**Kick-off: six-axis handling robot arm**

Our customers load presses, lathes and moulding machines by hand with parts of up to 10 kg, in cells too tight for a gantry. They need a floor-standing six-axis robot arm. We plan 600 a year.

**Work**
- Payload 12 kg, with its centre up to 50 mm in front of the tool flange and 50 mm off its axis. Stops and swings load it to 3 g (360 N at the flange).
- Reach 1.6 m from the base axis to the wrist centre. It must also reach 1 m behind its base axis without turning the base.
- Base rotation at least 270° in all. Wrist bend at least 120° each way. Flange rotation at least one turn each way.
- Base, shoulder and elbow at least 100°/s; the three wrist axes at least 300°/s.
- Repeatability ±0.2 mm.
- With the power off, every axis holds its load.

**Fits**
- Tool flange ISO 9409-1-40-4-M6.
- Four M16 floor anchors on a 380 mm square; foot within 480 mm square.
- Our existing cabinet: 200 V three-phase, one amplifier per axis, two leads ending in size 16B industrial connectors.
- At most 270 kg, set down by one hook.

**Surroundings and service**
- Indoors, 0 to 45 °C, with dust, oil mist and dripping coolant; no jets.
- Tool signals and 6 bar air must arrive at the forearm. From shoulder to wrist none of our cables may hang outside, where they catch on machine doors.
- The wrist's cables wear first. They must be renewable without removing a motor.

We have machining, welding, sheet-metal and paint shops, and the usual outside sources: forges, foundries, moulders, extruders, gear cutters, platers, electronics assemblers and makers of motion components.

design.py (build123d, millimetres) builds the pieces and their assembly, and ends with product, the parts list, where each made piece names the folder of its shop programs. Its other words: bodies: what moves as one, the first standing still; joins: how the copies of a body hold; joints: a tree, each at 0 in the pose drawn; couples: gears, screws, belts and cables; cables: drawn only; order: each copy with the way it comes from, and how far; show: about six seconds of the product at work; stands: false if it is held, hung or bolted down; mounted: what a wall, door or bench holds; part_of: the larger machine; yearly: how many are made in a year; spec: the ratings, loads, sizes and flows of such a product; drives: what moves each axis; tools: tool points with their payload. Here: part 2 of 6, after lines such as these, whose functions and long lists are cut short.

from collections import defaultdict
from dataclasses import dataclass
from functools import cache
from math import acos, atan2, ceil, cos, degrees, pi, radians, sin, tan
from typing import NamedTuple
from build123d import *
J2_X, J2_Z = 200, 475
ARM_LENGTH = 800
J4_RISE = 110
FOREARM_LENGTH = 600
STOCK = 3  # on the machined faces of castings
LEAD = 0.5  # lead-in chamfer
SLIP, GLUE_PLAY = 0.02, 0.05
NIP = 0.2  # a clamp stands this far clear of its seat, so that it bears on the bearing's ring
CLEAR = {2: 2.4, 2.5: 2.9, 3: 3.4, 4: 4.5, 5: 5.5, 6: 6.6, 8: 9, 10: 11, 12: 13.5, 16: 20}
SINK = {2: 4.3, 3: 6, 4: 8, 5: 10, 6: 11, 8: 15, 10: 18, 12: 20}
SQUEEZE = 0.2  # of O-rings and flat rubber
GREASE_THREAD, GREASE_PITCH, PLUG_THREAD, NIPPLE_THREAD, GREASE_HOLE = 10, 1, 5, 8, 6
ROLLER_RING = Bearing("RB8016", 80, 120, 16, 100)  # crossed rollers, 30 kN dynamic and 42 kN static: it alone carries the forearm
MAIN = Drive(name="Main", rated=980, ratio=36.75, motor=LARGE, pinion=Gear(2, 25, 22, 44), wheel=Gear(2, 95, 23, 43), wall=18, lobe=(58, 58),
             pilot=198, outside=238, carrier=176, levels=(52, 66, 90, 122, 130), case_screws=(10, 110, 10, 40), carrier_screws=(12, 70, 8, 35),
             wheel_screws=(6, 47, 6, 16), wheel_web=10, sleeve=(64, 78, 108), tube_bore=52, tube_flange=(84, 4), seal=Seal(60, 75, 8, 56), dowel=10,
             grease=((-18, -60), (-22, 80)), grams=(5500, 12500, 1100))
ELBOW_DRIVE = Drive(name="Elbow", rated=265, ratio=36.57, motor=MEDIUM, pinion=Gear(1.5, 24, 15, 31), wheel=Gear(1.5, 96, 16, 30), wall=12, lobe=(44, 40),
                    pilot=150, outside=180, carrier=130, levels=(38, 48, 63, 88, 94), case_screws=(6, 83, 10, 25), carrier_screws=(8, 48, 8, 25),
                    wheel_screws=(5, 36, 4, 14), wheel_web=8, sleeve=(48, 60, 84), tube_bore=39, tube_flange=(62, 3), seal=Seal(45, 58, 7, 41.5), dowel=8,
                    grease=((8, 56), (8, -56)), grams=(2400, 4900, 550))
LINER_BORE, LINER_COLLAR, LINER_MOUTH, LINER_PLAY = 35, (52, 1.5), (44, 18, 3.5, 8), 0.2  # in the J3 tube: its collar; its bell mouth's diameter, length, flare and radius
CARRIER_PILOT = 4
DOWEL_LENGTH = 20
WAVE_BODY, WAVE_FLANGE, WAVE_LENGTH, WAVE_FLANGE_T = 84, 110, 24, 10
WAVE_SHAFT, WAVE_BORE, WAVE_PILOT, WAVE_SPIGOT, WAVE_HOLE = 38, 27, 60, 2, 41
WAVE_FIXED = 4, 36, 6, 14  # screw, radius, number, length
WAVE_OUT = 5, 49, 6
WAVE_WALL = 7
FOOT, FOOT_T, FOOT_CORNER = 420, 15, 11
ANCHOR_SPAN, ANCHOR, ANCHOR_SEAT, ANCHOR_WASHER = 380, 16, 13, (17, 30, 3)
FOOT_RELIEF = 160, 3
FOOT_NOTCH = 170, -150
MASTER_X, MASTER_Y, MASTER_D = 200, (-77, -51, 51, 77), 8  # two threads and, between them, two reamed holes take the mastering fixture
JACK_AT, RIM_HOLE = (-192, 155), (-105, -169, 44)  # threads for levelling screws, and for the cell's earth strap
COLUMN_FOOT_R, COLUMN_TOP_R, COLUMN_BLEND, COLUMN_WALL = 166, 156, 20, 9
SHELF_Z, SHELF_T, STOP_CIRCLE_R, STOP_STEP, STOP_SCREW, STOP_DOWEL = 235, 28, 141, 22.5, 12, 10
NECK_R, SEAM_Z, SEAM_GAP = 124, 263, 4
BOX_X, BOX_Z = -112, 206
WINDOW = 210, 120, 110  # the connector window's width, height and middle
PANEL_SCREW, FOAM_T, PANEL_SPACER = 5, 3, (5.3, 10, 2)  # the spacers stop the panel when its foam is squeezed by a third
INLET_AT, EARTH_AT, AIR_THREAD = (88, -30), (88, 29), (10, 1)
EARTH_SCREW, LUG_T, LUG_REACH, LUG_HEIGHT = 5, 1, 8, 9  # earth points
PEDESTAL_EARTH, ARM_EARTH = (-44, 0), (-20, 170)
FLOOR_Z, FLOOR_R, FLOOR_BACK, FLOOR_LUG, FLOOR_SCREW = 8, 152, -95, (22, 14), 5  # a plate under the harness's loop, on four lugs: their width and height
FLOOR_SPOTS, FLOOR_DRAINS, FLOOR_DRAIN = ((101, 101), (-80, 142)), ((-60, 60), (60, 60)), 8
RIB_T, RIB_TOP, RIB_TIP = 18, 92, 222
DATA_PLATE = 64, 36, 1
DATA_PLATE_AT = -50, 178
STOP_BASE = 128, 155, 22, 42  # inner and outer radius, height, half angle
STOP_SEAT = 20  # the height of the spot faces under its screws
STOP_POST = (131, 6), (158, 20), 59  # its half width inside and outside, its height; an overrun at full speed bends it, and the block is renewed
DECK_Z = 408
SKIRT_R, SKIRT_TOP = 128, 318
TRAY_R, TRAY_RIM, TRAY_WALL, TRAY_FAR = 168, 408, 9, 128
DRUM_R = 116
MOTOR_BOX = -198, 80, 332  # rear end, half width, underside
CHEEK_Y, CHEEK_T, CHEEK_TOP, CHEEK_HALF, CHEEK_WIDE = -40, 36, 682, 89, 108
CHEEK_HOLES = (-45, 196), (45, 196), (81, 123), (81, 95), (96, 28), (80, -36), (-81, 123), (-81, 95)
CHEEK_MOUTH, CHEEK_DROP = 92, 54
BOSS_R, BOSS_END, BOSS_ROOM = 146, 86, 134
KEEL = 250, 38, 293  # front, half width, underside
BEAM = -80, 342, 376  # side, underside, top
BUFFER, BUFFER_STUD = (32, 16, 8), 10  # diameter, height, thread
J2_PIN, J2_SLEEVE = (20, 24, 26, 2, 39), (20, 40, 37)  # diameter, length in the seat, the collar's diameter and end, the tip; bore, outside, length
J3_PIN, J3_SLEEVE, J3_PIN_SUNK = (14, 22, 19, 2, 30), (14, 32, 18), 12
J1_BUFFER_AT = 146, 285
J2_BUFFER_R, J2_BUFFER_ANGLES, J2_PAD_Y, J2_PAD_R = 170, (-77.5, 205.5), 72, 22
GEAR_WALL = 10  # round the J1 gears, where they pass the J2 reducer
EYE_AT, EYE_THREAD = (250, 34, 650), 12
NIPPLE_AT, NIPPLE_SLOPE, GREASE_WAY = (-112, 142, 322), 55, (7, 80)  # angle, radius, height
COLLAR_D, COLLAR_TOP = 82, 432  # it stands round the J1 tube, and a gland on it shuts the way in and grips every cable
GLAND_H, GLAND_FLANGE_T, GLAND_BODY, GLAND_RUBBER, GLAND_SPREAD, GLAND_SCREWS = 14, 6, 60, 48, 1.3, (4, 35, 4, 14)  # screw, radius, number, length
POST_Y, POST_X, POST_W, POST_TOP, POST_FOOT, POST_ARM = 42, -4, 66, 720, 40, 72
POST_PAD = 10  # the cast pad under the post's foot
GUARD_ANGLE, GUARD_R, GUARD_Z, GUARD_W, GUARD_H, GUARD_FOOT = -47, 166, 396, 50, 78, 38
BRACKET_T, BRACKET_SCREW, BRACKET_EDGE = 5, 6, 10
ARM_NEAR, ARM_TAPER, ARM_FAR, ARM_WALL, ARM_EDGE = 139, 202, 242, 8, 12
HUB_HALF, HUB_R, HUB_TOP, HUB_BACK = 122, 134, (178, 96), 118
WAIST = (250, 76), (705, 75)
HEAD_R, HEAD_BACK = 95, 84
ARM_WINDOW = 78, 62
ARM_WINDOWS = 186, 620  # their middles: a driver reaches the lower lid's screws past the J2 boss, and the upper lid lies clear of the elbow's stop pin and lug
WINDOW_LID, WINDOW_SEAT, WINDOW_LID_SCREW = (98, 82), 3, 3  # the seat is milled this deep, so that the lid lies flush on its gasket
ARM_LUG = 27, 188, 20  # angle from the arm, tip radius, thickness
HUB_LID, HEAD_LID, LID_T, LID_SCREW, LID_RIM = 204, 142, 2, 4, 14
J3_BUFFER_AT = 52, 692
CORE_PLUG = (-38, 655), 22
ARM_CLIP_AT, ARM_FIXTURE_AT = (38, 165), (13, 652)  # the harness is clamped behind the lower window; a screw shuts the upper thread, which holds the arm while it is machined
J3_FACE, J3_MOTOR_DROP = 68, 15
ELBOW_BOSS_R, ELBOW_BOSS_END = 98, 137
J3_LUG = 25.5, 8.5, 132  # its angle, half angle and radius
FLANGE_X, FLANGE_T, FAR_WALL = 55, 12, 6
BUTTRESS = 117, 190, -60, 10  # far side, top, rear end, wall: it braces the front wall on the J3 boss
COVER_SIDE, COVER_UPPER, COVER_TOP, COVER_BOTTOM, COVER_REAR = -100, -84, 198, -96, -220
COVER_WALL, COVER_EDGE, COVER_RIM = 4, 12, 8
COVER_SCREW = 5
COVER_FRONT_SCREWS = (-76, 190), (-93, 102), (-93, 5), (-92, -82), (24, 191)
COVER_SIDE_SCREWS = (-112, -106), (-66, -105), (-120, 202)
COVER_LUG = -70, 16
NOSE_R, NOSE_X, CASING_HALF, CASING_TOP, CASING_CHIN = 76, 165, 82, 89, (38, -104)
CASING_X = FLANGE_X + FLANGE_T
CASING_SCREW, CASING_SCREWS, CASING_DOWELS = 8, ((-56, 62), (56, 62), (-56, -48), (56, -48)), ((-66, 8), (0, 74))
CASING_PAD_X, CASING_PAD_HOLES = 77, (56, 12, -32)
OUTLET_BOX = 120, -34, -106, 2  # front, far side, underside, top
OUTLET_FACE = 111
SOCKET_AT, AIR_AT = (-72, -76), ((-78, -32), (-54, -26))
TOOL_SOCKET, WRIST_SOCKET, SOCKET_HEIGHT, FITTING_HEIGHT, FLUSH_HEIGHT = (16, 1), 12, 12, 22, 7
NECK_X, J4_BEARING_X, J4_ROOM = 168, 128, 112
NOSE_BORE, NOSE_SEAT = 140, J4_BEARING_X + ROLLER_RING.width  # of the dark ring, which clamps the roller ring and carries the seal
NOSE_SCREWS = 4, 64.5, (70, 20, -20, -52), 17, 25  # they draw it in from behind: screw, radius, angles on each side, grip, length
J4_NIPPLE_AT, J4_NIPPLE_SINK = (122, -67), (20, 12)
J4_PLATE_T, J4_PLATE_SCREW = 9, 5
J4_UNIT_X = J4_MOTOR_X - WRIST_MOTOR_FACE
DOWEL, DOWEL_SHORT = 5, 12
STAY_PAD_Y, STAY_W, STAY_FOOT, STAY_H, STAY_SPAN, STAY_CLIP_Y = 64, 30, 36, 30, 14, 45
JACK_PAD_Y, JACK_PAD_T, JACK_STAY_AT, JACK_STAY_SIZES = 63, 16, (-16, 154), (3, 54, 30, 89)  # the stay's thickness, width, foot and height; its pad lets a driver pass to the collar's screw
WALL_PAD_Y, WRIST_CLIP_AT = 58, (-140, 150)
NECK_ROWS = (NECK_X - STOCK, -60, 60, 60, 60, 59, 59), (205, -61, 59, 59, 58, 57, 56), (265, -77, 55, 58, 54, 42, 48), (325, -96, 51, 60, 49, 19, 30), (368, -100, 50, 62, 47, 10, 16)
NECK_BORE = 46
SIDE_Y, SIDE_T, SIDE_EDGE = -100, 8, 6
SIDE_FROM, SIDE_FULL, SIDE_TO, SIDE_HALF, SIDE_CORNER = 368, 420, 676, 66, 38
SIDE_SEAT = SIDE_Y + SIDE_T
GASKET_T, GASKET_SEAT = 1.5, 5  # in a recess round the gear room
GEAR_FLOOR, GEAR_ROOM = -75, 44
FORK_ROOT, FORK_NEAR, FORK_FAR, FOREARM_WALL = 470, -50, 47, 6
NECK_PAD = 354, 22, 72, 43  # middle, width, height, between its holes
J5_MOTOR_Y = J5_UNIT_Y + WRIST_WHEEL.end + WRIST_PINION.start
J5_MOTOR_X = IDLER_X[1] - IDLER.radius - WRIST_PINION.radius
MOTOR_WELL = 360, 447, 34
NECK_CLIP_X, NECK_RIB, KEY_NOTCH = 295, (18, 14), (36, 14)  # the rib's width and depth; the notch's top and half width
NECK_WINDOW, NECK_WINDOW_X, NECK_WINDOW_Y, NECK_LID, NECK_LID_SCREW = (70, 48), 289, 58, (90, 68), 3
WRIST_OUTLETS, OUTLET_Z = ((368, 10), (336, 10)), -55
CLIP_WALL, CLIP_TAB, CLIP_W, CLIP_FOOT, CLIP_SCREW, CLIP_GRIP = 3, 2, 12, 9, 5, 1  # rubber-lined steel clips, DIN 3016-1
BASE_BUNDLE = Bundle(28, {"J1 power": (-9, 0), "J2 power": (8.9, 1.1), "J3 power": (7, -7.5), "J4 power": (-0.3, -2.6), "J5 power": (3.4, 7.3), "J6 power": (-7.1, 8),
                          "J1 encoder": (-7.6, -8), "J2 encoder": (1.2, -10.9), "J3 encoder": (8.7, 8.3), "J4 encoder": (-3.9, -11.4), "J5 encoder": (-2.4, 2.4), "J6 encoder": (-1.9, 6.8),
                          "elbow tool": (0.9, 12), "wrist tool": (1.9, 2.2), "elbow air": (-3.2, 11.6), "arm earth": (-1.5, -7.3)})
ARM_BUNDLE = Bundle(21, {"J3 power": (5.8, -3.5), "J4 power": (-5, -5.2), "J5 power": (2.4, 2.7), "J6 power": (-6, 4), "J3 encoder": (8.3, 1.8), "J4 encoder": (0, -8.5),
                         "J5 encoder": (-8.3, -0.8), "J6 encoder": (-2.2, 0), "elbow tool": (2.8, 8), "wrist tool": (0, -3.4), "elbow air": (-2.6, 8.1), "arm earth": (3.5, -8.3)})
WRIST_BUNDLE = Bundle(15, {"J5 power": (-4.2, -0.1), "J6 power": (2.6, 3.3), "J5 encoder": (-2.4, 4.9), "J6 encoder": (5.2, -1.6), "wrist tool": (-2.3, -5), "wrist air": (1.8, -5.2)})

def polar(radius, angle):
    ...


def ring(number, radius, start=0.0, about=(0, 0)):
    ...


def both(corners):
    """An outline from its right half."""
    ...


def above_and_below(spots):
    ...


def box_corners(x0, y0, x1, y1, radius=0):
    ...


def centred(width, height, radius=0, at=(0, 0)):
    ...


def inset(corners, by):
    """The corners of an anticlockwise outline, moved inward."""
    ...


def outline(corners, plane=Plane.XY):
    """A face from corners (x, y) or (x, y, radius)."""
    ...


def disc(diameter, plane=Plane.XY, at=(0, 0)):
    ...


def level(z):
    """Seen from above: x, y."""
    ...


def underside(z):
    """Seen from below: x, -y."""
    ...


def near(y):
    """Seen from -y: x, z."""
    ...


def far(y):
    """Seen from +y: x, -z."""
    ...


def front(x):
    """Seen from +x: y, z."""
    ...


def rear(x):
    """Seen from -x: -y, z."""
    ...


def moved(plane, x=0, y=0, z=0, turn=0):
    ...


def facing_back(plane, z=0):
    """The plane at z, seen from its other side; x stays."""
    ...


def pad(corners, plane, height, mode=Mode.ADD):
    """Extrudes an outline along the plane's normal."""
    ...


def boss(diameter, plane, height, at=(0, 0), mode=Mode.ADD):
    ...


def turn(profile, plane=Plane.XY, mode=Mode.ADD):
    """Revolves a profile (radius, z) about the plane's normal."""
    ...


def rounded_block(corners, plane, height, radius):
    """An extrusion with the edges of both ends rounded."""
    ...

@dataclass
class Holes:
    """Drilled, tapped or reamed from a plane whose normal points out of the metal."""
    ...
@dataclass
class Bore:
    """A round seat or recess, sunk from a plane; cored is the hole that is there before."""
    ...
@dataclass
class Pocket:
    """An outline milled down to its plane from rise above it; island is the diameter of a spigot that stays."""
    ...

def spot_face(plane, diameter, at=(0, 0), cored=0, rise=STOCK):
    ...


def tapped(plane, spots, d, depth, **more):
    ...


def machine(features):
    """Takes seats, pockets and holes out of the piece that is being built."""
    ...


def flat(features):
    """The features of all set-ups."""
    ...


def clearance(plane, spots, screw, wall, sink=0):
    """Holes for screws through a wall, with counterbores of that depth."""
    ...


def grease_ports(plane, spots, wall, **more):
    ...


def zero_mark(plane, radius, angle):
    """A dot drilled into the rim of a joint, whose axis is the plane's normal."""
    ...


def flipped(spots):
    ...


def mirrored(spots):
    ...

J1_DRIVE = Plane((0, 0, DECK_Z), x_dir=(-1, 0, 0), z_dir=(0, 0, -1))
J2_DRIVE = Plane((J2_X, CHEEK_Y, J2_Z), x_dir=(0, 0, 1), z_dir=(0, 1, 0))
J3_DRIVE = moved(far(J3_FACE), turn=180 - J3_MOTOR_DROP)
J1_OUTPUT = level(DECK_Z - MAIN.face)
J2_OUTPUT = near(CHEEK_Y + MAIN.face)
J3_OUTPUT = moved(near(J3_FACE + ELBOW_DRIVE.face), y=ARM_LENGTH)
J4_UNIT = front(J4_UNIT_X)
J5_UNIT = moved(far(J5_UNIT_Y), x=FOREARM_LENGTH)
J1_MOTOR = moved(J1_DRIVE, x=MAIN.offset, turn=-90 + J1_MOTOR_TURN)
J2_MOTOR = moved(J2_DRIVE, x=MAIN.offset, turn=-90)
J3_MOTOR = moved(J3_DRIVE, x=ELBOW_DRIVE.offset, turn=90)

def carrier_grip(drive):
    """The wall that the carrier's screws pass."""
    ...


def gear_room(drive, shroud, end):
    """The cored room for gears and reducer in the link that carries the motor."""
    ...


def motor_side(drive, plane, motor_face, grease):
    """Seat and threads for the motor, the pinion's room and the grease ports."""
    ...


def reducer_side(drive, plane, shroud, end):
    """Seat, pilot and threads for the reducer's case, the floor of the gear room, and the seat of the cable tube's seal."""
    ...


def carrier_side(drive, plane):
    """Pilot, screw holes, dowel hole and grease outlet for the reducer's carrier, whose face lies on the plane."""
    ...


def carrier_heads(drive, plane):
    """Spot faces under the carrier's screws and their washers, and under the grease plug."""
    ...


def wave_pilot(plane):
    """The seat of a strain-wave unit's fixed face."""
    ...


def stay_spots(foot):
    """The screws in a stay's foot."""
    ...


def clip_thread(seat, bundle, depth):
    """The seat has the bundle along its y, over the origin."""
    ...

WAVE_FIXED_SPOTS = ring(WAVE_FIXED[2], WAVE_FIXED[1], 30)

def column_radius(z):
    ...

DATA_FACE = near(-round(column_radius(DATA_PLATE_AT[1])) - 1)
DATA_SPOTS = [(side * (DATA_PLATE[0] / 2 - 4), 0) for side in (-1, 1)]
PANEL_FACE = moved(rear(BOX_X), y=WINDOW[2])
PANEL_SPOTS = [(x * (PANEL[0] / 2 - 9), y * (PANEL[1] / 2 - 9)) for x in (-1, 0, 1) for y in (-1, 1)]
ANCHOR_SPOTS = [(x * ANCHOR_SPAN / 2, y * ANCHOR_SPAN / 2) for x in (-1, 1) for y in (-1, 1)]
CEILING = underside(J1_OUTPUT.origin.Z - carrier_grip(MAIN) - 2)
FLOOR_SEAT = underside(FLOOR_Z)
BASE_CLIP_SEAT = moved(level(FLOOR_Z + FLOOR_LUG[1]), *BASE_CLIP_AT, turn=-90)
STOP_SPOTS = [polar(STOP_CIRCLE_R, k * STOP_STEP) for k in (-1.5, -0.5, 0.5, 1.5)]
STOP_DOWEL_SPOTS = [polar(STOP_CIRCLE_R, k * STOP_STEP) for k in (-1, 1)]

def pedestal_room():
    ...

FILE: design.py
@cache
def pedestal_casting():
    half, (notch, notch_x), top = FOOT / 2, FOOT_NOTCH, J1_OUTPUT.origin.Z + CARRIER_PILOT + STOCK
    corner = half - FOOT_CORNER
    flare = [(COLUMN_FOOT_R + COLUMN_BLEND + 2, FOOT_T - 1), (COLUMN_FOOT_R, FOOT_T, COLUMN_BLEND)]
    notched = [(-half, corner, 6), (-half, notch / 2, 10), (notch_x, notch / 2, 10)]
    with BuildPart() as foot:
        pad([(half, -corner, 6), (half, corner, 6), (corner, half, 6), (-corner, half, 6), *notched, *[(x, -y, r) for x, y, r in notched[::-1]], (-corner, -half, 6), (corner, -half, 6)],
            level(-STOCK), FOOT_T + STOCK)
        fillet(foot.faces().sort_by(Axis.Z)[-1].edges(), 3)
    with BuildPart() as pedestal:
        turn([(0, FOOT_T - 1), *flare, (COLUMN_TOP_R, SHELF_Z + STOCK, 4), (NECK_R, SHELF_Z + STOCK), (NECK_R, SEAM_Z, 2), (MAIN.carrier / 2 + 8, SEAM_Z, 3), (MAIN.carrier / 2 + 7, top), (0, top)])
        # the straight-sided rear, and the rim round the connector panel
        pad(both([*[(r - 1, *rest) for r, *rest in flare], (column_radius(BOX_Z) - 1, BOX_Z, 10)]), front(BOX_X), -BOX_X)
        pad(both([(COLUMN_FOOT_R + COLUMN_BLEND + 6, FOOT_T - 1), (COLUMN_FOOT_R + 4, FOOT_T, COLUMN_BLEND), (column_radius(BOX_Z) + 2, BOX_Z + 2, 10)]), front(BOX_X), 12)
        pad([(-half, 0), (BOX_X, 0), (BOX_X, BOX_Z - 8, 6), (-half, BOX_Z + 16)], near(half), FOOT, Mode.SUBTRACT)
        add(foot.part)
        for angle in (45, -45):
            add(rounded_block([(COLUMN_TOP_R - 10, 2, 7), (RIB_TIP + 20, 2, 7), (COLUMN_TOP_R - 10, RIB_TOP + 22, 7)], Plane(Rot(0, 0, angle) * near(RIB_T / 2).location), RIB_T, 6))
        # the lug on the front, and the pad of the data plate
        loft([outline(centred(30, width, 4, (COLUMN_TOP_R - 15 + out, 0)), level(z)) for z, width, out in ((SHELF_Z - 100, 16, 3), (SHELF_Z + STOCK, 76, 2))], ruled=True)
        pad(centred(DATA_PLATE[0] + 4, DATA_PLATE[1] + 4, 3, DATA_PLATE_AT), DATA_FACE, -8)
        add(pedestal_room(), mode=Mode.SUBTRACT)
        pad(centred(*WINDOW[:2], 14), moved(PANEL_FACE, z=1), -20, Mode.SUBTRACT)
        for turned in (0, 90):
            pad(centred(FOOT + 20, FOOT_RELIEF[0]), moved(level(-STOCK), turn=turned), STOCK + FOOT_RELIEF[1], Mode.SUBTRACT)
    return pedestal.part


def pedestal_features():
    feet = (FOOT - FOOT_RELIEF[0]) / 2 + 12
    middle, shelf = (FOOT + FOOT_RELIEF[0]) / 4, COLUMN_TOP_R + 10
    return {
        "fixture": [tapped(level(FOOT_T), [(MASTER_X, y) for y in MASTER_Y[::3]], MASTER_D, FOOT_T + 1), Holes(level(FOOT_T), [(MASTER_X, y) for y in MASTER_Y[1:3]], MASTER_D, FOOT_T + 1, "ream"),
                    tapped(level(FOOT_T), above_and_below([JACK_AT]), 8, FOOT_T + STOCK + 3), Holes(level(FOOT_T), ANCHOR_SPOTS, CLEAR[ANCHOR], FOOT_T + STOCK + 1)],
        "top": [spot_face(moved(J1_OUTPUT, z=CARRIER_PILOT), MAIN.carrier + 24, cored=MAIN.tube_bore), *carrier_side(MAIN, J1_OUTPUT),
                tapped(level(SHELF_Z), ring(16, STOP_CIRCLE_R, STOP_STEP / 2), STOP_SCREW, 18), Holes(level(SHELF_Z), mirrored(STOP_DOWEL_SPOTS), STOP_DOWEL, DOWEL_LENGTH / 2, "ream"),
                Holes(level(ANCHOR_SEAT), ANCHOR_SPOTS, CLEAR[ANCHOR], 0, sink=(36, 0), rise=FOOT_T - ANCHOR_SEAT)],
        "shelf": [Pocket(level(SHELF_Z), centred(2 * shelf, 2 * shelf, shelf), STOCK + 1, 2 * NECK_R + 2)],
        "under": [*[Pocket(underside(0), centred(feet, feet, 10, (x * middle, y * middle))) for x in (-1, 1) for y in (-1, 1)], carrier_heads(MAIN, J1_OUTPUT)],
        "jig": [tapped(PANEL_FACE, PANEL_SPOTS, PANEL_SCREW, 15), tapped(moved(DATA_FACE, *DATA_PLATE_AT), DATA_SPOTS, 3, 6),
                tapped(FLOOR_SEAT, above_and_below(FLOOR_SPOTS), FLOOR_SCREW, 10), tapped(CEILING, [PEDESTAL_EARTH], EARTH_SCREW, 9),
                clip_thread(facing_back(BASE_CLIP_SEAT, -FLOOR_LUG[1]), BASE_BUNDLE, FLOOR_LUG[1] + 3),
                tapped(near(RIM_HOLE[1]), [RIM_HOLE[::2]], 6, 11), zero_mark(level(SEAM_Z - 6), NECK_R, 90)]}


def make_pedestal():
    with BuildPart() as pedestal:
        add(pedestal_casting())
        machine(flat(pedestal_features()))
    return pedestal.part


@cache
def stop_block_casting():
    inner, outer, height, half = STOP_BASE
    (post_in, narrow), (post_out, wide), top = STOP_POST
    with BuildPart() as block:
        revolve(outline([(inner, -STOCK), (outer, -STOCK), (outer, height, 3), (inner, height, 3)], Plane(Rot(0, 0, -half) * Plane.XZ.location)), Axis.Z, 2 * half)
        pad([(post_in, -narrow, 2), (post_out, -wide, 3), (post_out, wide, 3), (post_in, narrow, 2)], level(-STOCK), top + STOCK)
    return block.part


def stop_block_features():
    return {"under": [Pocket(underside(0), box_corners(84, -116, STOP_POST[1][0] + 12, 116, 10)), clearance(underside(0), STOP_SPOTS, STOP_SCREW, STOP_BASE[2]),
                      Holes(underside(0), STOP_DOWEL_SPOTS, STOP_DOWEL, DOWEL_LENGTH / 2 + 0.5, "ream")],
            "top": [Holes(level(STOP_SEAT), STOP_SPOTS, CLEAR[STOP_SCREW], 0, sink=(SINK[STOP_SCREW], 0), rise=STOP_BASE[2] - STOP_SEAT)]}


def make_stop_block():
    with BuildPart() as block:
        add(stop_block_casting())
        machine(flat(stop_block_features()))
    return block.part


# ================================================================ turret
J1_SHROUD, J1_END = MAIN.outside / 2 + 1.5 - STOCK, DECK_Z - SEAM_Z - SEAM_GAP
J2_END = BOSS_END - CHEEK_Y
CHEEK_FACE = moved(near(CHEEK_Y), J2_X, J2_Z)
GUARD_SEAT = moved(level(GUARD_Z), turn=GUARD_ANGLE)
GUARD_SPOTS = [(GUARD_R - GUARD_FOOT + BRACKET_EDGE, y) for y in (-14, 14)]
POST_SEAT = level(DECK_Z + STOCK + POST_PAD)
POST_SPOTS = [(POST_X + x, POST_Y + POST_FOOT - BRACKET_EDGE) for x in (-12, 12)]
NIPPLE_FACE = Plane(Rot(0, 0, NIPPLE_AT[0]) * Pos(NIPPLE_AT[1], 0, NIPPLE_AT[2]) * Rot(0, 90 + NIPPLE_SLOPE, 0))
DRAIN_SPOTS = [polar(136, angle) for angle in (60, 122)]
J1_OUTLET = -40, 58
GLAND_SEAT, GLAND_SPOTS = level(COLLAR_TOP), ring(GLAND_SCREWS[2], GLAND_SCREWS[1], 45)
J2_BUFFER_SPOTS = [(J2_X + J2_BUFFER_R * sin(radians(a)), -J2_Z - J2_BUFFER_R * cos(radians(a))) for a in J2_BUFFER_ANGLES]
J1_BUFFER_FACES = moved(near(-KEEL[1]), *J1_BUFFER_AT), moved(far(KEEL[1]), J1_BUFFER_AT[0], -J1_BUFFER_AT[1])


@cache
def turret_casting():
    (box_x, box_half, box_under), (keel_x, keel_half, keel_under), (beam_y, beam_under, beam_top) = MOTOR_BOX, KEEL, BEAM
    skirt, top = SEAM_Z + SEAM_GAP - STOCK, CHEEK_TOP - J2_Z
    with BuildPart() as turret:
        # skirt, tray, and the drum over the J1 gears
        turn([(0, skirt), (SKIRT_R, skirt), (SKIRT_R, SKIRT_TOP, 25), (150, 346, 30), (TRAY_R - 1, 383, 20), (TRAY_R, TRAY_RIM, 4), (TRAY_R - TRAY_WALL, TRAY_RIM, 4),
              (TRAY_R - TRAY_WALL - 2, 384, 12), (143, 356, 10), (DRUM_R + 6, 356, 8), (DRUM_R, DECK_Z + STOCK, 2), (0, DECK_Z + STOCK)])
        pad(box_corners(-TRAY_R, TRAY_FAR, TRAY_R, 200), level(SKIRT_TOP - 20), 130, Mode.SUBTRACT)
        pad([(130, TRAY_RIM + 5), (136, beam_top + 2, 14), (220, beam_top - 4), (220, TRAY_RIM + 5)], near(CHEEK_Y), 160, Mode.SUBTRACT)
        add(rounded_block(box_corners(box_x, -box_half, -70, box_half, 14), level(box_under), DECK_Z + STOCK + 1 - box_under, 4))
        pad(box_corners(box_x + 10, 366, box_x + 50, 392, 4), near(-box_half + 2), 8)
        # the beam along the near side, its gusset, and the keel that carries the J1 buffers
        add(rounded_block([(60, -132, 8), (178, beam_y, 60), (keel_x - 4, beam_y, 8), (keel_x - 4, 20, 8), (60, 20, 8)], level(beam_under), beam_top - beam_under, 5))
        pad(box_corners(202, beam_under - 9, keel_x - 7, beam_top - 8, 4), near(beam_y + 14), 16)
        pad([(beam_y + 6, beam_top - 4), (CHEEK_Y + 6, beam_top - 4), (CHEEK_Y + 6, 428)], front(112), keel_x - 124)
        add(rounded_block([(110, skirt + 8, 6), (166, skirt + 8, 6), (168, keel_under, 5), (keel_x, keel_under + 4, 6), (keel_x, 420, 6), (110, 420, 6)], near(keel_half), 2 * keel_half, 4))
        # the cheek with the motor's face, and the boss round the J2 reducer
        pad(both([(CHEEK_HALF - 12, -CHEEK_DROP, 6), (CHEEK_WIDE, -22, 6), (CHEEK_WIDE, 66, 5), (CHEEK_HALF, 68, 5), (CHEEK_HALF, top - 26, 6), (CHEEK_HALF - 26, top, 6)]), moved(CHEEK_FACE, z=STOCK), -CHEEK_T - STOCK)
        turn([(0, 6), (96, 6), (132, 26, 40), (BOSS_R, 72, 60), (BOSS_R, J2_END + STOCK), (0, J2_END + STOCK)], J2_DRIVE)
        turn([(0, 10), (46, 10), (42, MAIN.lobe[1] + 10, 10), (0, MAIN.lobe[1] + 10)], J2_MOTOR)
        turn([(0, -60), (22, -60), (16, 0, 2), (0, 0)], Plane(EYE_AT))
        for angle in J2_BUFFER_ANGLES:
            tip = [(J2_BUFFER_R + J2_PAD_R, side * (J2_PAD_R - 2), J2_PAD_R - 2) for side in (-1, 1)]
            pad([(BOSS_R - 10, -34), *tip, (BOSS_R - 10, 34)], moved(far(J2_PAD_Y + STOCK), J2_X, -J2_Z, turn=angle - 90), -J2_PIN[1] - STOCK)
        boss(2 * BOSS_R + 8, moved(J2_DRIVE, z=J2_END + STOCK), 80, mode=Mode.SUBTRACT)
        pad(box_corners(DRUM_R - 4, -GUARD_W / 2 - 2, TRAY_R - TRAY_WALL, GUARD_W / 2 + 2, 4), moved(GUARD_SEAT, z=STOCK), -22)
        pad(box_corners(DRUM_R - 5, -GUARD_W / 2 - 1, 144, GUARD_W / 2 + 1, 4), moved(GUARD_SEAT, z=-10), -34)
        boss(20, NIPPLE_FACE, -18)
        boss(COLLAR_D, level(DECK_Z), COLLAR_TOP + STOCK - DECK_Z)
        pad(box_corners(POST_X - POST_W / 2 + 2, POST_Y + 6, POST_X + POST_W / 2 - 2, POST_Y + POST_FOOT, 4), POST_SEAT, -POST_PAD - 1)
        # the cored rooms
        turn(gear_room(MAIN, BOSS_ROOM, J2_END), J2_DRIVE, Mode.SUBTRACT)
        turn([(0, MAIN.wall - GEAR_WALL), (MAIN.pilot / 2 + GEAR_WALL, MAIN.wall - GEAR_WALL, GEAR_WALL), (MAIN.pilot / 2 + GEAR_WALL, MAIN.levels[1]), (0, MAIN.levels[1])], J1_DRIVE)
        turn(gear_room(MAIN, J1_SHROUD, J1_END), J1_DRIVE, Mode.SUBTRACT)
        boss(CHEEK_MOUTH, moved(CHEEK_FACE, z=STOCK + 1), -STOCK - 5, mode=Mode.SUBTRACT)
        pad(box_corners(178, -keel_half + 10, keel_x - 10, keel_half - 10, 8), level(skirt), 60, Mode.SUBTRACT)
        for side in (-1, 1):
            pad(centred(50, 26, 8, (box_x + 36, side * (box_half - 23))), level(box_under - 1), 32, Mode.SUBTRACT)
    return turret.part


def turret_features():
    box_x, box_half, _ = MOTOR_BOX
    clear, post = COLLAR_D / 2 + 2, POST_X - POST_W / 2 - 1
    deck = [(box_x - 8, -box_half - 8, 12), (-96, -box_half - 8, 12), (-50, -DRUM_R - 6, 30), (50, -DRUM_R - 6, 12), (84, -62, 12), (70, -clear, 12), (-clear, -clear, clear), (-clear, 8, 30),
            (post, 22, 12), (post, DRUM_R + 8, 12), (-96, box_half + 8, 12), (box_x - 8, box_half + 8, 12)]
    return {
        "fixture": [Holes(level(358), DRAIN_SPOTS, 6.5, 42), tapped(moved(CHEEK_FACE, z=STOCK), list(CHEEK_HOLES[:2]), 6, CHEEK_T + STOCK + 2),
                    *[Holes(face, [(0, 0)], 6.5, KEEL[1] + 1) for face in J1_BUFFER_FACES]],
        "under": [spot_face(underside(SEAM_Z + SEAM_GAP), 2 * SKIRT_R + 4, cored=2 * J1_SHROUD), *reducer_side(MAIN, J1_DRIVE, J1_SHROUD, J1_END)],
        "top": [Pocket(level(DECK_Z), deck, STOCK + 2), *motor_side(MAIN, J1_DRIVE, J1_MOTOR, [J1_OUTLET]),
                spot_face(GLAND_SEAT, COLLAR_D + 4, cored=MAIN.seal.shaft - 2), tapped(GLAND_SEAT, GLAND_SPOTS, GLAND_SCREWS[0], 10),
                Pocket(GUARD_SEAT, box_corners(DRUM_R + 6, -GUARD_W / 2 - 8, TRAY_R + 14, GUARD_W / 2 + 8, 10), TRAY_RIM - GUARD_Z + 1), tapped(GUARD_SEAT, GUARD_SPOTS, BRACKET_SCREW, 11)],
        "far": [spot_face(moved(J2_DRIVE, z=J2_END), 2 * BOSS_R + 4, cored=2 * BOSS_ROOM), *[spot_face(far(J2_PAD_Y), 2 * J2_PAD_R + 2, spot, rise=J2_PIN[-1]) for spot in J2_BUFFER_SPOTS],
                *reducer_side(MAIN, J2_DRIVE, BOSS_ROOM, J2_END), Holes(far(J2_PAD_Y), J2_BUFFER_SPOTS, J2_PIN[0], J2_PIN[1] + 1, "ream")],
        "near": [Pocket(CHEEK_FACE, box_corners(-CHEEK_WIDE - 10, -56, CHEEK_WIDE + 10, CHEEK_TOP - J2_Z + 10, 10)), *motor_side(MAIN, J2_DRIVE, J2_MOTOR, MAIN.grease),
                 tapped(CHEEK_FACE, list(CHEEK_HOLES[2:]), 6, 10)],
        "jig": [tapped(near(-box_half - 6), [(box_x + x, 379) for x in (19, 41)], 6, 10), tapped(near(BEAM[0] - 2), [(213, 356), (234, 356)], 6, 12), tapped(POST_SEAT, POST_SPOTS, BRACKET_SCREW, 11),
                *[tapped(face, [(0, 0)], BUFFER[2], 14) for face in J1_BUFFER_FACES], tapped(Plane(EYE_AT), [(0, 0)], EYE_THREAD, 24),
                grease_ports(NIPPLE_FACE, [(0, 0)], NIPPLE_THREAD), Holes(moved(NIPPLE_FACE, z=-12), [(0, 0)], GREASE_WAY[0], GREASE_WAY[1] - 12),
                zero_mark(level(SEAM_Z + SEAM_GAP + 6), SKIRT_R, 90), zero_mark(moved(near(BOSS_END - 6), J2_X, J2_Z), BOSS_R, -45)]}


def make_turret():
    with BuildPart() as turret:
        add(turret_casting())
        machine(flat(turret_features()))
    return turret.part


# ================================================================ upper arm
WINDOW_SEATS = [moved(near(ARM_NEAR + WINDOW_SEAT), y=z) for z in ARM_WINDOWS]
WINDOW_LID_SPOTS = above_and_below([(x * (WINDOW_LID[0] / 2 - 7), WINDOW_LID[1] / 2 - 5) for x in (-1, 0, 1)])
LIDS = (far(ARM_FAR), HUB_LID), (moved(far(ARM_FAR), y=-ARM_LENGTH), HEAD_LID)
J3_BUFFER_FACE = moved(near(ARM_NEAR), *J3_BUFFER_AT)
J3_PIN_SEAT = moved(J3_BUFFER_FACE, z=-J3_PIN_SUNK)
LUG_FACE = moved(near(J2_OUTPUT.origin.Y + 1), turn=90 - ARM_LUG[0])
CORE_PLUG_FACE = moved(far(ARM_FAR), CORE_PLUG[0][0], -CORE_PLUG[0][1])
ARM_INSIDE = near(ARM_FAR - ARM_WALL)
ARM_BACK_SPOTS = (ARM_CLIP_AT[0] - ARM_BUNDLE.reach, ARM_CLIP_AT[1]), ARM_FIXTURE_AT, ARM_EARTH

# these threads hold the arm while it is machined, and later take the screws that jack it off a carrier
JACK_THREADS = [tapped(plane, ring(2, drive.carrier_screws[1], 90), 8, carrier_grip(drive) + 2 * STOCK) for drive, plane in ((MAIN, J2_OUTPUT), (ELBOW_DRIVE, J3_OUTPUT))]


def lid_spots(diameter):
    number = 6 if diameter == HUB_LID else 4
    return ring(number, (diameter - LID_RIM) / 2, 180 / number)


def arm_outline(hub, head):
    """The arm from the side, with these half widths at hub and head."""
    (low, low_half), (high, high_half) = WAIST
    drop, top, flat_half = hub + HUB_R - HUB_HALF, ARM_LENGTH + head, head * 0.44
    corners = both([(hub, -drop, hub - 4), (hub, HUB_TOP[0], 40), (low_half, low, 60), (high_half, high, 40), (head, ARM_LENGTH - flat_half, 30), (head, ARM_LENGTH + flat_half, 24), (flat_half, top, 24)])
    corners[-2] = -hub, HUB_TOP[1], 40
    return corners


def arm_body(wall):
    """The arm's outside, or the room in it: hub and head draw in toward the far side."""
    edge = ARM_EDGE - wall
    far_edge = [(ARM_FAR - ARM_EDGE + edge * sin(a), HUB_BACK, HEAD_BACK, wall + edge * (1 - cos(a))) for a in (0, pi / 4, pi / 2)]
    with BuildPart() as arm:
        rows = (ARM_NEAR + wall, HUB_HALF, HEAD_R, wall), (ARM_TAPER, HUB_HALF, HEAD_R, wall), *far_edge
        loft([outline(inset(arm_outline(hub, head), by), near(y)) for y, hub, head, by in rows], ruled=True)
        fillet(arm.faces().filter_by(Axis.Y).sort_by(Axis.Y)[0].edges(), edge)
    return arm.part


def upper_arm_room():
    with BuildPart() as room:
        add(arm_body(ARM_WALL))
        turn([(0, -40), (HEAD_R + 4, -40), (HEAD_R - 4, carrier_grip(ELBOW_DRIVE) + 2, 8), (0, carrier_grip(ELBOW_DRIVE) + 2)], facing_back(J3_OUTPUT), Mode.SUBTRACT)
        for plane, diameter in LIDS:
            boss(diameter + 4, plane, -14, mode=Mode.SUBTRACT)
        boss(J3_SLEEVE[1] + 4, J3_BUFFER_FACE, -J3_PIN_SUNK - J3_PIN[1], mode=Mode.SUBTRACT)
        pad(centred(36, 76, 8, (HUB_HALF - 2, 0)), near(168), -36, Mode.SUBTRACT)
    return room.part


@cache
def upper_arm_casting():
    hub, head, face = facing_back(J2_OUTPUT), facing_back(J3_OUTPUT), J2_OUTPUT.origin.Y
    (_, lug_r, lug_t), depth, pilot = ARM_LUG, ARM_NEAR - face, -CARRIER_PILOT - STOCK
    with BuildPart() as arm:
        add(arm_body(0))
        # the ring on the J2 carrier, with the stop lug and its gusset
        turn([(0, pilot), (MAIN.carrier / 2 + 9, pilot), (MAIN.carrier / 2 + 10, 0, 2), (HUB_R + 2, 0, 3), (HUB_R + 2, lug_t + 2, 8), (HUB_HALF - 4, depth + 10), (0, depth + 10)], hub)
        pad([(110, -52), (lug_r + 4, -8, 7), (lug_r + 4, 10, 7), (110, 22)], LUG_FACE, -lug_t)
        pad([(110, -4), (lug_r - 18, -4), (110, 46)], Plane(LUG_FACE.location * Pos(0, -10, -lug_t) * Rot(-90, 0, 0)), 12)
        add(upper_arm_room(), mode=Mode.SUBTRACT)
        mouth, floor = MAIN.tube_bore / 2 + 1, carrier_grip(MAIN) + 2
        turn([(0, -20), (mouth, -20), (mouth, floor, 8), (HUB_HALF - 16, floor, 12), (HUB_HALF - 14, depth + 20), (0, depth + 20)], hub, Mode.SUBTRACT)
        recess, mouth = ELBOW_DRIVE.pilot / 2 + 4, LINER_MOUTH[0] / 2 + 1.5
        turn([(0, -40), (recess, -40), (recess, pilot, 3), (mouth, pilot), (mouth, 30), (0, 30)], head, Mode.SUBTRACT)
        for plane, diameter in LIDS:
            boss(diameter - 2 * LID_RIM, moved(plane, z=1), -20, mode=Mode.SUBTRACT)
        boss(CORE_PLUG[1] - 2 * STOCK, moved(CORE_PLUG_FACE, z=1), -ARM_WALL - 2, mode=Mode.SUBTRACT)
        # the cable windows
        for z in ARM_WINDOWS:
            pad(centred(*ARM_WINDOW, 11, (0, z)), near(ARM_NEAR - 1), -21, Mode.SUBTRACT)
    return arm.part


def upper_arm_features():
    return {
        "fixture": [tapped(far(ARM_FAR), flipped(ARM_BACK_SPOTS), CLIP_SCREW, ARM_WALL + 2.5)],
        "near": [spot_face(moved(J2_OUTPUT, z=CARRIER_PILOT), MAIN.carrier + 28, cored=MAIN.tube_bore), *carrier_side(MAIN, J2_OUTPUT),
                 spot_face(moved(J3_OUTPUT, z=CARRIER_PILOT), ELBOW_DRIVE.pilot + 4, cored=ELBOW_DRIVE.tube_bore, rise=STOCK + 1), *carrier_side(ELBOW_DRIVE, J3_OUTPUT), *JACK_THREADS,
                 *[Pocket(seat, inset(centred(*WINDOW_LID, 10), -0.5), WINDOW_SEAT + 1) for seat in WINDOW_SEATS],
                 Holes(J3_BUFFER_FACE, [(0, 0)], J3_PIN[0], J3_PIN_SUNK + J3_PIN[1] + 1, "ream", (J3_PIN[2] + 1, J3_PIN_SUNK))],
        "far": [carrier_heads(MAIN, J2_OUTPUT), carrier_heads(ELBOW_DRIVE, J3_OUTPUT), *[tapped(plane, lid_spots(diameter), LID_SCREW, 10) for plane, diameter in LIDS],
                Bore(CORE_PLUG_FACE, CORE_PLUG[1], ARM_WALL + 1, lead=LEAD, fit=True)],
        "jig": [tapped(front(HUB_HALF), [(186, z) for z in (-23, 23)], 8, 12), *[tapped(seat, WINDOW_LID_SPOTS, WINDOW_LID_SCREW, ARM_WALL - WINDOW_SEAT + 1) for seat in WINDOW_SEATS], tapped(LUG_FACE, [(ARM_LUG[1] - 7, 0)], 6, 10),
                zero_mark(near(J2_OUTPUT.origin.Y + 8), HUB_R + 2, -45), zero_mark(moved(near(ARM_NEAR + 16), y=ARM_LENGTH), HEAD_R, 90)]}


def make_upper_arm():
    with BuildPart() as arm:
        add(upper_arm_casting())
        machine(flat(upper_arm_features()))
    return arm.part


# ================================================================ elbow cover
def cover_body(wall):
    """The cover's outside, or the room under it: a proud lower part and an upper one, run out past both open sides."""
    rows = ((FLANGE_X + 50, 128, 146, COVER_UPPER - 3, COVER_BOTTOM + 2), (20, 116, 134, COVER_UPPER + 2, COVER_BOTTOM + 7),
            (-84, 68, 99, COVER_UPPER + 10, COVER_BOTTOM + 14), (COVER_REAR - 20, 66, 114, COVER_UPPER + 21, COVER_BOTTOM + 23))
    far_side, edge = J3_FACE + 30, COVER_EDGE
    with BuildPart() as body:
        loft([outline(inset([(COVER_SIDE, under, edge), (far_side, COVER_BOTTOM - 2, edge), (far_side, COVER_TOP + (x - FLANGE_X) / 28, edge), (upper, COVER_TOP + (x - FLANGE_X) / 28, edge),
                             (upper, crease, edge), (COVER_SIDE, shoulder, edge)], wall), front(x)) for x, shoulder, crease, upper, under in rows], ruled=True)
        pad(inset([(FLANGE_X + 30, -130), (FLANGE_X + 30, 230), (-187, 230), (COVER_REAR - 2, 64, 60), (-207, -130)], wall), near(150), 300, Mode.INTERSECT)
        split(bisect_by=Plane((-212, COVER_SIDE, -76), z_dir=(0.78, -0.24, 0.58)).offset(wall))
    return body.part


def scallop_way(spot):
    """Where the groove of a screw opens."""
    y, z = spot
    return Vector(0, -1, 0) if z < COVER_TOP - 20 else Vector(0, -0.7, 0.7) if y < 0 else Vector(0, 0, 1)


def scallop(spot, wall):
    """The groove along which a screw of the cover is reached."""
    (y, z), out = spot, scallop_way(spot)
    seat = FLANGE_X - COVER_RIM + (12 if wall else 0)
    with BuildPart() as groove:
        loft([disc(2 * (radius + wall), Plane(Vector(x, y, z) + out * lift, x_dir=(0, 1, 0), z_dir=(1, 0, 0))) for x, radius, lift in ((seat, 9, 3), (-25, 7.5, 4), (-90, 6, 13))], ruled=True)
    return groove.part


def cover_room():
    with BuildPart() as room:
        add(cover_body(COVER_WALL))
        add([scallop(spot, COVER_WALL) for spot in COVER_FRONT_SCREWS], mode=Mode.SUBTRACT)
    return room.part


def cover_lug(x, z):
    return centred(22, 34, 10, (x, z + (7 if z < 0 else -7)))


@cache
def elbow_cover_casting():
    with BuildPart() as cover:
        add(cover_body(0))
        for spot in COVER_SIDE_SCREWS:
            pad(cover_lug(*spot), near(J3_FACE + 1), COVER_RIM + 1)
        pad(centred(18, 20, 8, (COVER_LUG[0] + 12, COVER_TOP - 1)), front(COVER_LUG[1]), FLANGE_X + 1 - COVER_LUG[1])
        add(cover_room(), mode=Mode.SUBTRACT)
        add([scallop(spot, 0) for spot in COVER_FRONT_SCREWS], mode=Mode.SUBTRACT)
        split(bisect_by=rear(FLANGE_X))
        split(bisect_by=near(J3_FACE))
    return cover.part


def elbow_cover_features():
    return {"jig": [clearance(front(FLANGE_X), COVER_FRONT_SCREWS, COVER_SCREW, COVER_RIM), clearance(far(J3_FACE), flipped(COVER_SIDE_SCREWS), COVER_SCREW, COVER_RIM)]}


def make_elbow_cover():
    with BuildPart() as cover:
        add(elbow_cover_casting())
        machine(flat(elbow_cover_features()))
    return cover.part


# ================================================================ elbow housing and forearm collar
J3_SHROUD, J3_END = ELBOW_DRIVE.outside / 2 + 1.5 - STOCK, ELBOW_BOSS_END - J3_FACE
COLLAR_SEAT = moved(front(CASING_X), y=J4_RISE)
J4_PLATE = both([(33, -94, 10), (42, -40, 20), (50, -10, 20), (50, 52, 26)])
J4_PLATE_SCREWS, J4_PLATE_DOWELS = ((-38, 34), (38, 34), (-35, -34), (35, -34)), ((-14, 47), (14, 47))
NOSE_SPOTS = both([polar(NOSE_SCREWS[1], angle) for angle in NOSE_SCREWS[2]])
STAY_SEAT = moved(near(STAY_PAD_Y), ARM_BUNDLE.reach, ARM_BUNDLE.height, turn=90)
JACK_STAY_SEAT, WRIST_CLIP_SEAT = moved(near(JACK_PAD_Y), *JACK_STAY_AT), moved(near(WALL_PAD_Y), *WRIST_CLIP_AT, turn=-90)
J4_NIPPLE_FACE = moved(near(J4_NIPPLE_AT[1]), J4_NIPPLE_AT[0])
J4_GEAR_ROOM = both([(18, -89, 20), (32, -68, 20), (32, -48, 14), (22, -36, 6), (42, -17, 20), (42, 17, 20), (17, 42, 20)])


def collar_section(half, top, under, chin, radius):
    return both([(chin, under, radius), (half, -46, radius), (half, top - 22, radius), (half - 22, top, radius)])


COLLAR_REAR = collar_section(CASING_HALF, CASING_TOP, CASING_CHIN[1], CASING_CHIN[0], 10)


def elbow_buttress():
    far_side, top, rear_end, wall = BUTTRESS
    corners, start = [(rear_end, 60), (CASING_X - 1, 60), (CASING_X - 1, top, 4), (FLANGE_X - 3, top, 4), (rear_end, 76)], J3_FACE + 2
    with BuildPart() as buttress:
        pad(corners, near(start), start - far_side)
        pad([(-24, 94, 4), (CASING_X - 1 - wall, 84, 6), (CASING_X - 1 - wall, top - 12, 4)], near(start + wall), -far_side, Mode.SUBTRACT)
    return buttress.part


@cache
def elbow_housing_casting():
    (box_front, box_far, box_under, box_top), (lug_angle, lug_half, lug_r) = OUTLET_BOX, J3_LUG
    lobe = ELBOW_DRIVE.lobe[1] + 7
    with BuildPart() as housing:
        # the far wall and the front wall that the cover closes on
        pad([(FLANGE_X + 6, COVER_BOTTOM - 3, 4), (FLANGE_X + 6, COVER_TOP + 1, 4), (-196, COVER_TOP - 8, 14), (COVER_REAR - 2, 64, 60), (-217, 0, 30), (-146, COVER_BOTTOM - 3, 14)], near(J3_FACE), -FAR_WALL)
        for spot in COVER_SIDE_SCREWS:
            pad(inset(cover_lug(*spot), -1), near(J3_FACE), -16)
        outer = J3_FACE + FAR_WALL + 2
        pad([(COVER_SIDE - 1, COVER_BOTTOM - 4, 12), (outer, COVER_BOTTOM - 4, 4), (outer, COVER_TOP + 2, 4), (COVER_UPPER - 1, COVER_TOP + 2, 12), (COVER_UPPER - 1, 142, 12), (COVER_SIDE - 1, 122, 12)],
            front(FLANGE_X), FLANGE_T + STOCK)
        pad(inset(COLLAR_REAR, 1), moved(COLLAR_SEAT, z=STOCK - 1), -6)
        # the J3 boss with its stop lug, and the motor's pad
        turn([(0, 1), (ELBOW_BOSS_R, 1, 4), (ELBOW_BOSS_R, J3_END + STOCK), (0, J3_END + STOCK)], J3_DRIVE)
        pad([polar(ELBOW_BOSS_R - 4, lug_angle - lug_half - 2), (*polar(lug_r, lug_angle - lug_half), 4), (*polar(lug_r, lug_angle + lug_half), 4), polar(ELBOW_BOSS_R - 4, lug_angle + lug_half + 2)],
            near(ELBOW_BOSS_END - 1), 16)
        turn([(0, -STOCK), (56, -STOCK), (56, ELBOW_DRIVE.wall + 1, 4), (32, ELBOW_DRIVE.wall + 1, 4), (30, lobe, 8), (0, lobe)], J3_MOTOR)
        add(elbow_buttress())
        # the pads of the two stays and of the wrist's clip
        pad(box_corners(14, -STAY_W / 2, STAY_FOOT + 1, STAY_W / 2, 4), STAY_SEAT, STAY_PAD_Y - J3_FACE - 2)
        pad(box_corners(2, -STAY_W / 2 - 3, JACK_STAY_SIZES[2] + 1, STAY_W / 2 + 3, 4), JACK_STAY_SEAT, -JACK_PAD_T)
        pad(box_corners(-WRIST_BUNDLE.reach - 8, -8, 8, 8, 7), WRIST_CLIP_SEAT, WALL_PAD_Y - J3_FACE - 2)
        # the box of the tool outlets, and the bulge that joins it to the boss
        pad([(FLANGE_X + 2, -80), (ELBOW_BOSS_R - 1, -42, 70), (ELBOW_BOSS_R - 1, box_top - 1), (FLANGE_X + 2, box_top - 1)], near(J3_FACE + 8), J3_FACE - box_far + 14)
        add(rounded_block(box_corners(FLANGE_X + 2, box_under, box_front, box_top, 7), near(box_far), box_far - COVER_SIDE, 5))
        pad(box_corners(COVER_SIDE + 6, box_under + 7, box_far - 6, box_top - 8, 7), front(OUTLET_FACE), 20, Mode.SUBTRACT)
        pad(box_corners(COVER_SIDE + 14, box_under + 18, box_far - 6, box_top - 10, 8), front(FLANGE_X - 1), OUTLET_FACE - FLANGE_X - 7, Mode.SUBTRACT)
        pad([(FLANGE_X - 1, -70), (FLANGE_X + 2, -70), (ELBOW_BOSS_R - 9, -39, 50), (ELBOW_BOSS_R - 9, box_top - 9, 6), (FLANGE_X - 1, box_top - 9)], near(J3_FACE - 6), J3_FACE - box_far + 4, Mode.SUBTRACT)
        turn(gear_room(ELBOW_DRIVE, J3_SHROUD, J3_END), J3_DRIVE, Mode.SUBTRACT)
        # the opening for the J4 motor's plate
        pad(inset(J4_PLATE, -2), moved(COLLAR_SEAT, z=10), -FLANGE_T - 12, Mode.SUBTRACT)
    return housing.part


def elbow_housing_features():
    outlets = front(OUTLET_FACE)
    return {
        "fixture": [tapped(near(J3_FACE), list(COVER_SIDE_SCREWS), COVER_SCREW, 18)],
        "far": [spot_face(moved(J3_DRIVE, z=J3_END), 2 * ELBOW_BOSS_R + 4, cored=2 * J3_SHROUD), *reducer_side(ELBOW_DRIVE, J3_DRIVE, J3_SHROUD, J3_END)],
        "near": [spot_face(facing_back(J3_MOTOR), 116), *motor_side(ELBOW_DRIVE, J3_DRIVE, J3_MOTOR, ELBOW_DRIVE.grease)],
        "front": [Pocket(COLLAR_SEAT, both([(CASING_CHIN[0] + 2, CASING_CHIN[1] - 1.5, 11), (CASING_HALF + 6, -46, 11), (CASING_HALF + 6, CASING_TOP + 10, 11)]), 34),
                  clearance(COLLAR_SEAT, CASING_SCREWS, CASING_SCREW, FLANGE_T), Holes(COLLAR_SEAT, list(CASING_DOWELS), DOWEL, DOWEL_SHORT / 2, "ream"),
                  tapped(outlets, [SOCKET_AT], TOOL_SOCKET[0], 10, pitch=TOOL_SOCKET[1]), tapped(outlets, list(AIR_AT), AIR_THREAD[0], 10, pitch=AIR_THREAD[1])],
        "jig": [tapped(rear(FLANGE_X), mirrored(COVER_FRONT_SCREWS), COVER_SCREW, 8), tapped(STAY_SEAT, stay_spots(STAY_FOOT), BRACKET_SCREW, 10.5),
                tapped(JACK_STAY_SEAT, stay_spots(JACK_STAY_SIZES[2]), BRACKET_SCREW, 10.5), clip_thread(WRIST_CLIP_SEAT, WRIST_BUNDLE, 10), zero_mark(near(ELBOW_BOSS_END - 6), ELBOW_BOSS_R, 90)]}


def make_elbow_housing():
    with BuildPart() as housing:
        add(elbow_housing_casting())
        machine(flat(elbow_housing_features()))
    return housing.part


@cache
def forearm_collar_casting():
    room, seat, nose = (d / 2 - STOCK for d in (J4_ROOM, ROLLER_RING.outside, NOSE_BORE))
    shoulder, step = (x - J4_UNIT_X + STOCK for x in (J4_BEARING_X, NOSE_SEAT))
    with BuildPart() as collar:
        sections = (CASING_X - STOCK, COLLAR_REAR), (CASING_X + 26, COLLAR_REAR), (134, collar_section(NOSE_R - 1, NOSE_R - 1, -NOSE_R - 8, 28, 14)), (150, collar_section(60, 56, -66, 20, 14))
        loft([outline(corners, front(x)) for x, corners in sections], ruled=True)
        turn([(0, 100), (NOSE_R - 3, 100), (NOSE_R, 140, 20), (NOSE_R, NOSE_X + STOCK), (0, NOSE_X + STOCK)], front(0))
        pad(box_corners(CASING_X - STOCK, CASING_PAD_HOLES[-1] - 12, CASING_PAD_X + 16, CASING_PAD_HOLES[0] + 10), near(-CASING_HALF + 10), 13)
        mouth, floor = WAVE_HOLE / 2, WAVE_SPIGOT + STOCK
        turn([(0, -40), (mouth, -40), (mouth, floor), (room, floor, 3), (room, shoulder), (seat, shoulder), (seat, step), (nose, step), (nose, 90), (0, 90)], J4_UNIT, Mode.SUBTRACT)
        pad(inset(J4_GEAR_ROOM, STOCK - 1), moved(J4_UNIT, z=-WAVE_WALL - STOCK), -40, Mode.SUBTRACT)
    return collar.part


def forearm_collar_features():
    nose, back, side, step = front(NOSE_X), rear(CASING_X), near(-CASING_HALF - 3), front(NOSE_SEAT - NIP)
    (top, middle, low), (screw, _, _, grip, _), floor = CASING_PAD_HOLES, NOSE_SCREWS, moved(J4_UNIT, z=WAVE_SPIGOT)
    return {
        "rear": [Pocket(back, centred(2 * CASING_HALF + 26, 220, 10, (0, -8))), Pocket(rear(J4_UNIT_X - WAVE_WALL), J4_GEAR_ROOM, J4_UNIT_X - WAVE_WALL - CASING_X),
                 tapped(back, mirrored(CASING_SCREWS), CASING_SCREW, 16), tapped(back, list(J4_PLATE_SCREWS), J4_PLATE_SCREW, 11),
                 Holes(back, mirrored(CASING_DOWELS + J4_PLATE_DOWELS), DOWEL, DOWEL_SHORT / 2 + 0.5, "ream"),
                 Holes(back, NOSE_SPOTS, CLEAR[screw], 0, sink=(SINK[screw], NOSE_SEAT - grip - CASING_X)),
                 clearance(rear(J4_UNIT_X - WAVE_WALL), WAVE_FIXED_SPOTS, WAVE_FIXED[0], WAVE_WALL + WAVE_SPIGOT + STOCK)],
        "front": [spot_face(nose, 2 * NOSE_R + 4, cored=NOSE_BORE - 2 * STOCK), Bore(nose, NOSE_BORE, NOSE_X - NOSE_SEAT + NIP, cored=ROLLER_RING.outside - 2 * STOCK, lead=LEAD, fit=True),
                  Bore(step, ROLLER_RING.outside + SLIP, ROLLER_RING.width - NIP, cored=J4_ROOM - 2 * STOCK, lead=LEAD, fit=True), clearance(step, NOSE_SPOTS, screw, grip)],
        "floor": [Bore(front(J4_BEARING_X), J4_ROOM, J4_BEARING_X - floor.origin.X, cored=J4_ROOM - 2 * STOCK), spot_face(floor, J4_ROOM - 2, cored=WAVE_HOLE, rise=2 * STOCK), wave_pilot(J4_UNIT)],
        "near": [Holes(J4_NIPPLE_FACE, [(0, 0)], GREASE_THREAD, 0, sink=(J4_NIPPLE_SINK[0], 0), rise=J4_NIPPLE_SINK[1]), grease_ports(J4_NIPPLE_FACE, [(0, 0)], -J4_NIPPLE_AT[1] - J4_ROOM / 2),
                 tapped(side, [(CASING_PAD_X + 1, top), (CASING_PAD_X + 1, low)], 10, 11), tapped(side, [(CASING_PAD_X + 4, middle)], 5, 7)],
        # the grease passes from the roller ring's room to the gears through this hole
        "jig": [Holes(floor, [(0, -WAVE_OUT[1])], GREASE_HOLE, WAVE_SPIGOT + WAVE_WALL + 0.5), zero_mark(front(NOSE_X - 5), NOSE_R, 0)]}


def make_forearm_collar():
    with BuildPart() as collar:
        add(forearm_collar_casting())
        machine(flat(forearm_collar_features()))
    return collar.part


# ================================================================ forearm
GEAR_ROOM_OUTLINE = [(J5_MOTOR_X - 34, -GEAR_ROOM, 32), *box_corners(0, -GEAR_ROOM, FOREARM_LENGTH + GEAR_ROOM, GEAR_ROOM, GEAR_ROOM)[1:3], (J5_MOTOR_X - 34, GEAR_ROOM, 32)]
GASKET_FLOOR = near(SIDE_SEAT + (1 - SQUEEZE) * GASKET_T)
OUTLET_PAD = underside(OUTLET_Z)
WELL_FLOOR = far(J5_MOTOR_Y)
NECK_CLIP_SEAT = moved(far(-WRIST_BUNDLE.height), NECK_CLIP_X, turn=90)
NECK_WINDOW_FACE = moved(far(NECK_WINDOW_Y), NECK_WINDOW_X)
NECK_LID_SPOTS = above_and_below([(x * (NECK_LID[0] / 2 - 7), NECK_LID[1] / 2 - 5) for x in (-1, 0, 1)])


def forearm_section(row, wall=0):
    x, y0, y1, h0, h1, r0, r1 = row
    return outline(inset([(y0, -h0, r0), (y1, -h1, r1), (y1, h1, r1), (y0, h0, r0)], wall), front(x))


def side_outline(start):
    half = NECK_ROWS[-1][3]
    return [(start, -half), (SIDE_FULL, -SIDE_HALF, 200), (SIDE_TO, -SIDE_HALF, SIDE_CORNER), (SIDE_TO, SIDE_HALF, SIDE_CORNER), (SIDE_FULL, SIDE_HALF, 200), (start, half)]


def well_outline():
    start, end, half = MOTOR_WELL
    return box_corners(start, -half, end, half, 11)


@cache
def forearm_casting():
    _, y0, y1, _, h1, r0, _ = NECK_ROWS[-1]
    pad_x, pad_w, pad_h, _ = NECK_PAD
    with BuildPart() as forearm:
        loft([forearm_section(row) for row in NECK_ROWS])
        loft([forearm_section(row) for row in (NECK_ROWS[-1], *[(x, y0, y1, SIDE_HALF + 1, h1 + 1, r0, 10) for x in (SIDE_FULL, SIDE_TO + 10)])], ruled=True)
        # the round end, the fork's gap and the seat of the side cover
        end = [(SIDE_TO + 30, -90), (SIDE_TO - 60, -90), (SIDE_TO - 60, -SIDE_HALF - 2), (SIDE_TO, -SIDE_HALF, SIDE_CORNER)]
        pad([*end, *[(c[0], -c[1], *c[2:]) for c in end[::-1]]], near(100), 220, Mode.SUBTRACT)
        pad(box_corners(FORK_ROOT, FORK_NEAR + STOCK, SIDE_TO + 60, 120, 6), level(-100), 200, Mode.SUBTRACT)
        pad(box_corners(SIDE_FROM + STOCK, SIDE_Y - 10, SIDE_TO + 10, SIDE_SEAT - STOCK), level(-100), 200, Mode.SUBTRACT)
        # pads for a tool bracket and for the tool's outlets
        loft([outline(centred(pad_w + grow, pad_h + grow / 2, 4, (pad_x - grow / 2, 0)), near(y)) for y, grow in ((SIDE_Y + 12, 30), (SIDE_Y - 5, 0))], ruled=True)
        (x1, y), (x0, _) = WRIST_OUTLETS
        pad(box_corners(x0 - 11, y - 12, x1 + 12, y + 12, 11), level(OUTLET_Z), 14)
        pad(centred(*NECK_LID, 6), moved(NECK_WINDOW_FACE, z=STOCK), -30)
        # the cored rooms: neck, cable passage, motor well, gear room and the pocket of the J5 unit
        loft([forearm_section(row, FOREARM_WALL) for row in [(NECK_X + 20, *NECK_ROWS[0][1:]), *NECK_ROWS[1:-1], (SIDE_FROM - 24, *NECK_ROWS[-1][1:])]], mode=Mode.SUBTRACT)
        boss(NECK_BORE, front(NECK_X - 10), 40, mode=Mode.SUBTRACT)
        pad(centred(2 * NECK_ROWS[2][3] - FOREARM_WALL, NECK_RIB[0], 2), NECK_CLIP_SEAT, -NECK_RIB[1])
        pad(centred(*NECK_WINDOW, 8), moved(NECK_WINDOW_FACE, z=STOCK + 1), -30, Mode.SUBTRACT)
        for passage in (box_corners(-56, -30, 24, 30, 12), box_corners(0, -KEY_NOTCH[1], *KEY_NOTCH, 5)):
            pad(passage, front(SIDE_FROM - 30), 40, Mode.SUBTRACT)
        pad(well_outline(), near(J5_MOTOR_Y + STOCK), -140, Mode.SUBTRACT)
        pad(inset(GEAR_ROOM_OUTLINE, STOCK), near(GEAR_FLOOR - STOCK), 30, Mode.SUBTRACT)
        mouth, floor = WAVE_HOLE / 2, WAVE_SPIGOT + STOCK
        turn([(0, -20), (mouth, -20), (mouth, floor), (WAVE_FLANGE / 2 - 2, floor), (WAVE_FLANGE / 2 - 2, 40), (0, 40)], J5_UNIT, Mode.SUBTRACT)
    return forearm.part
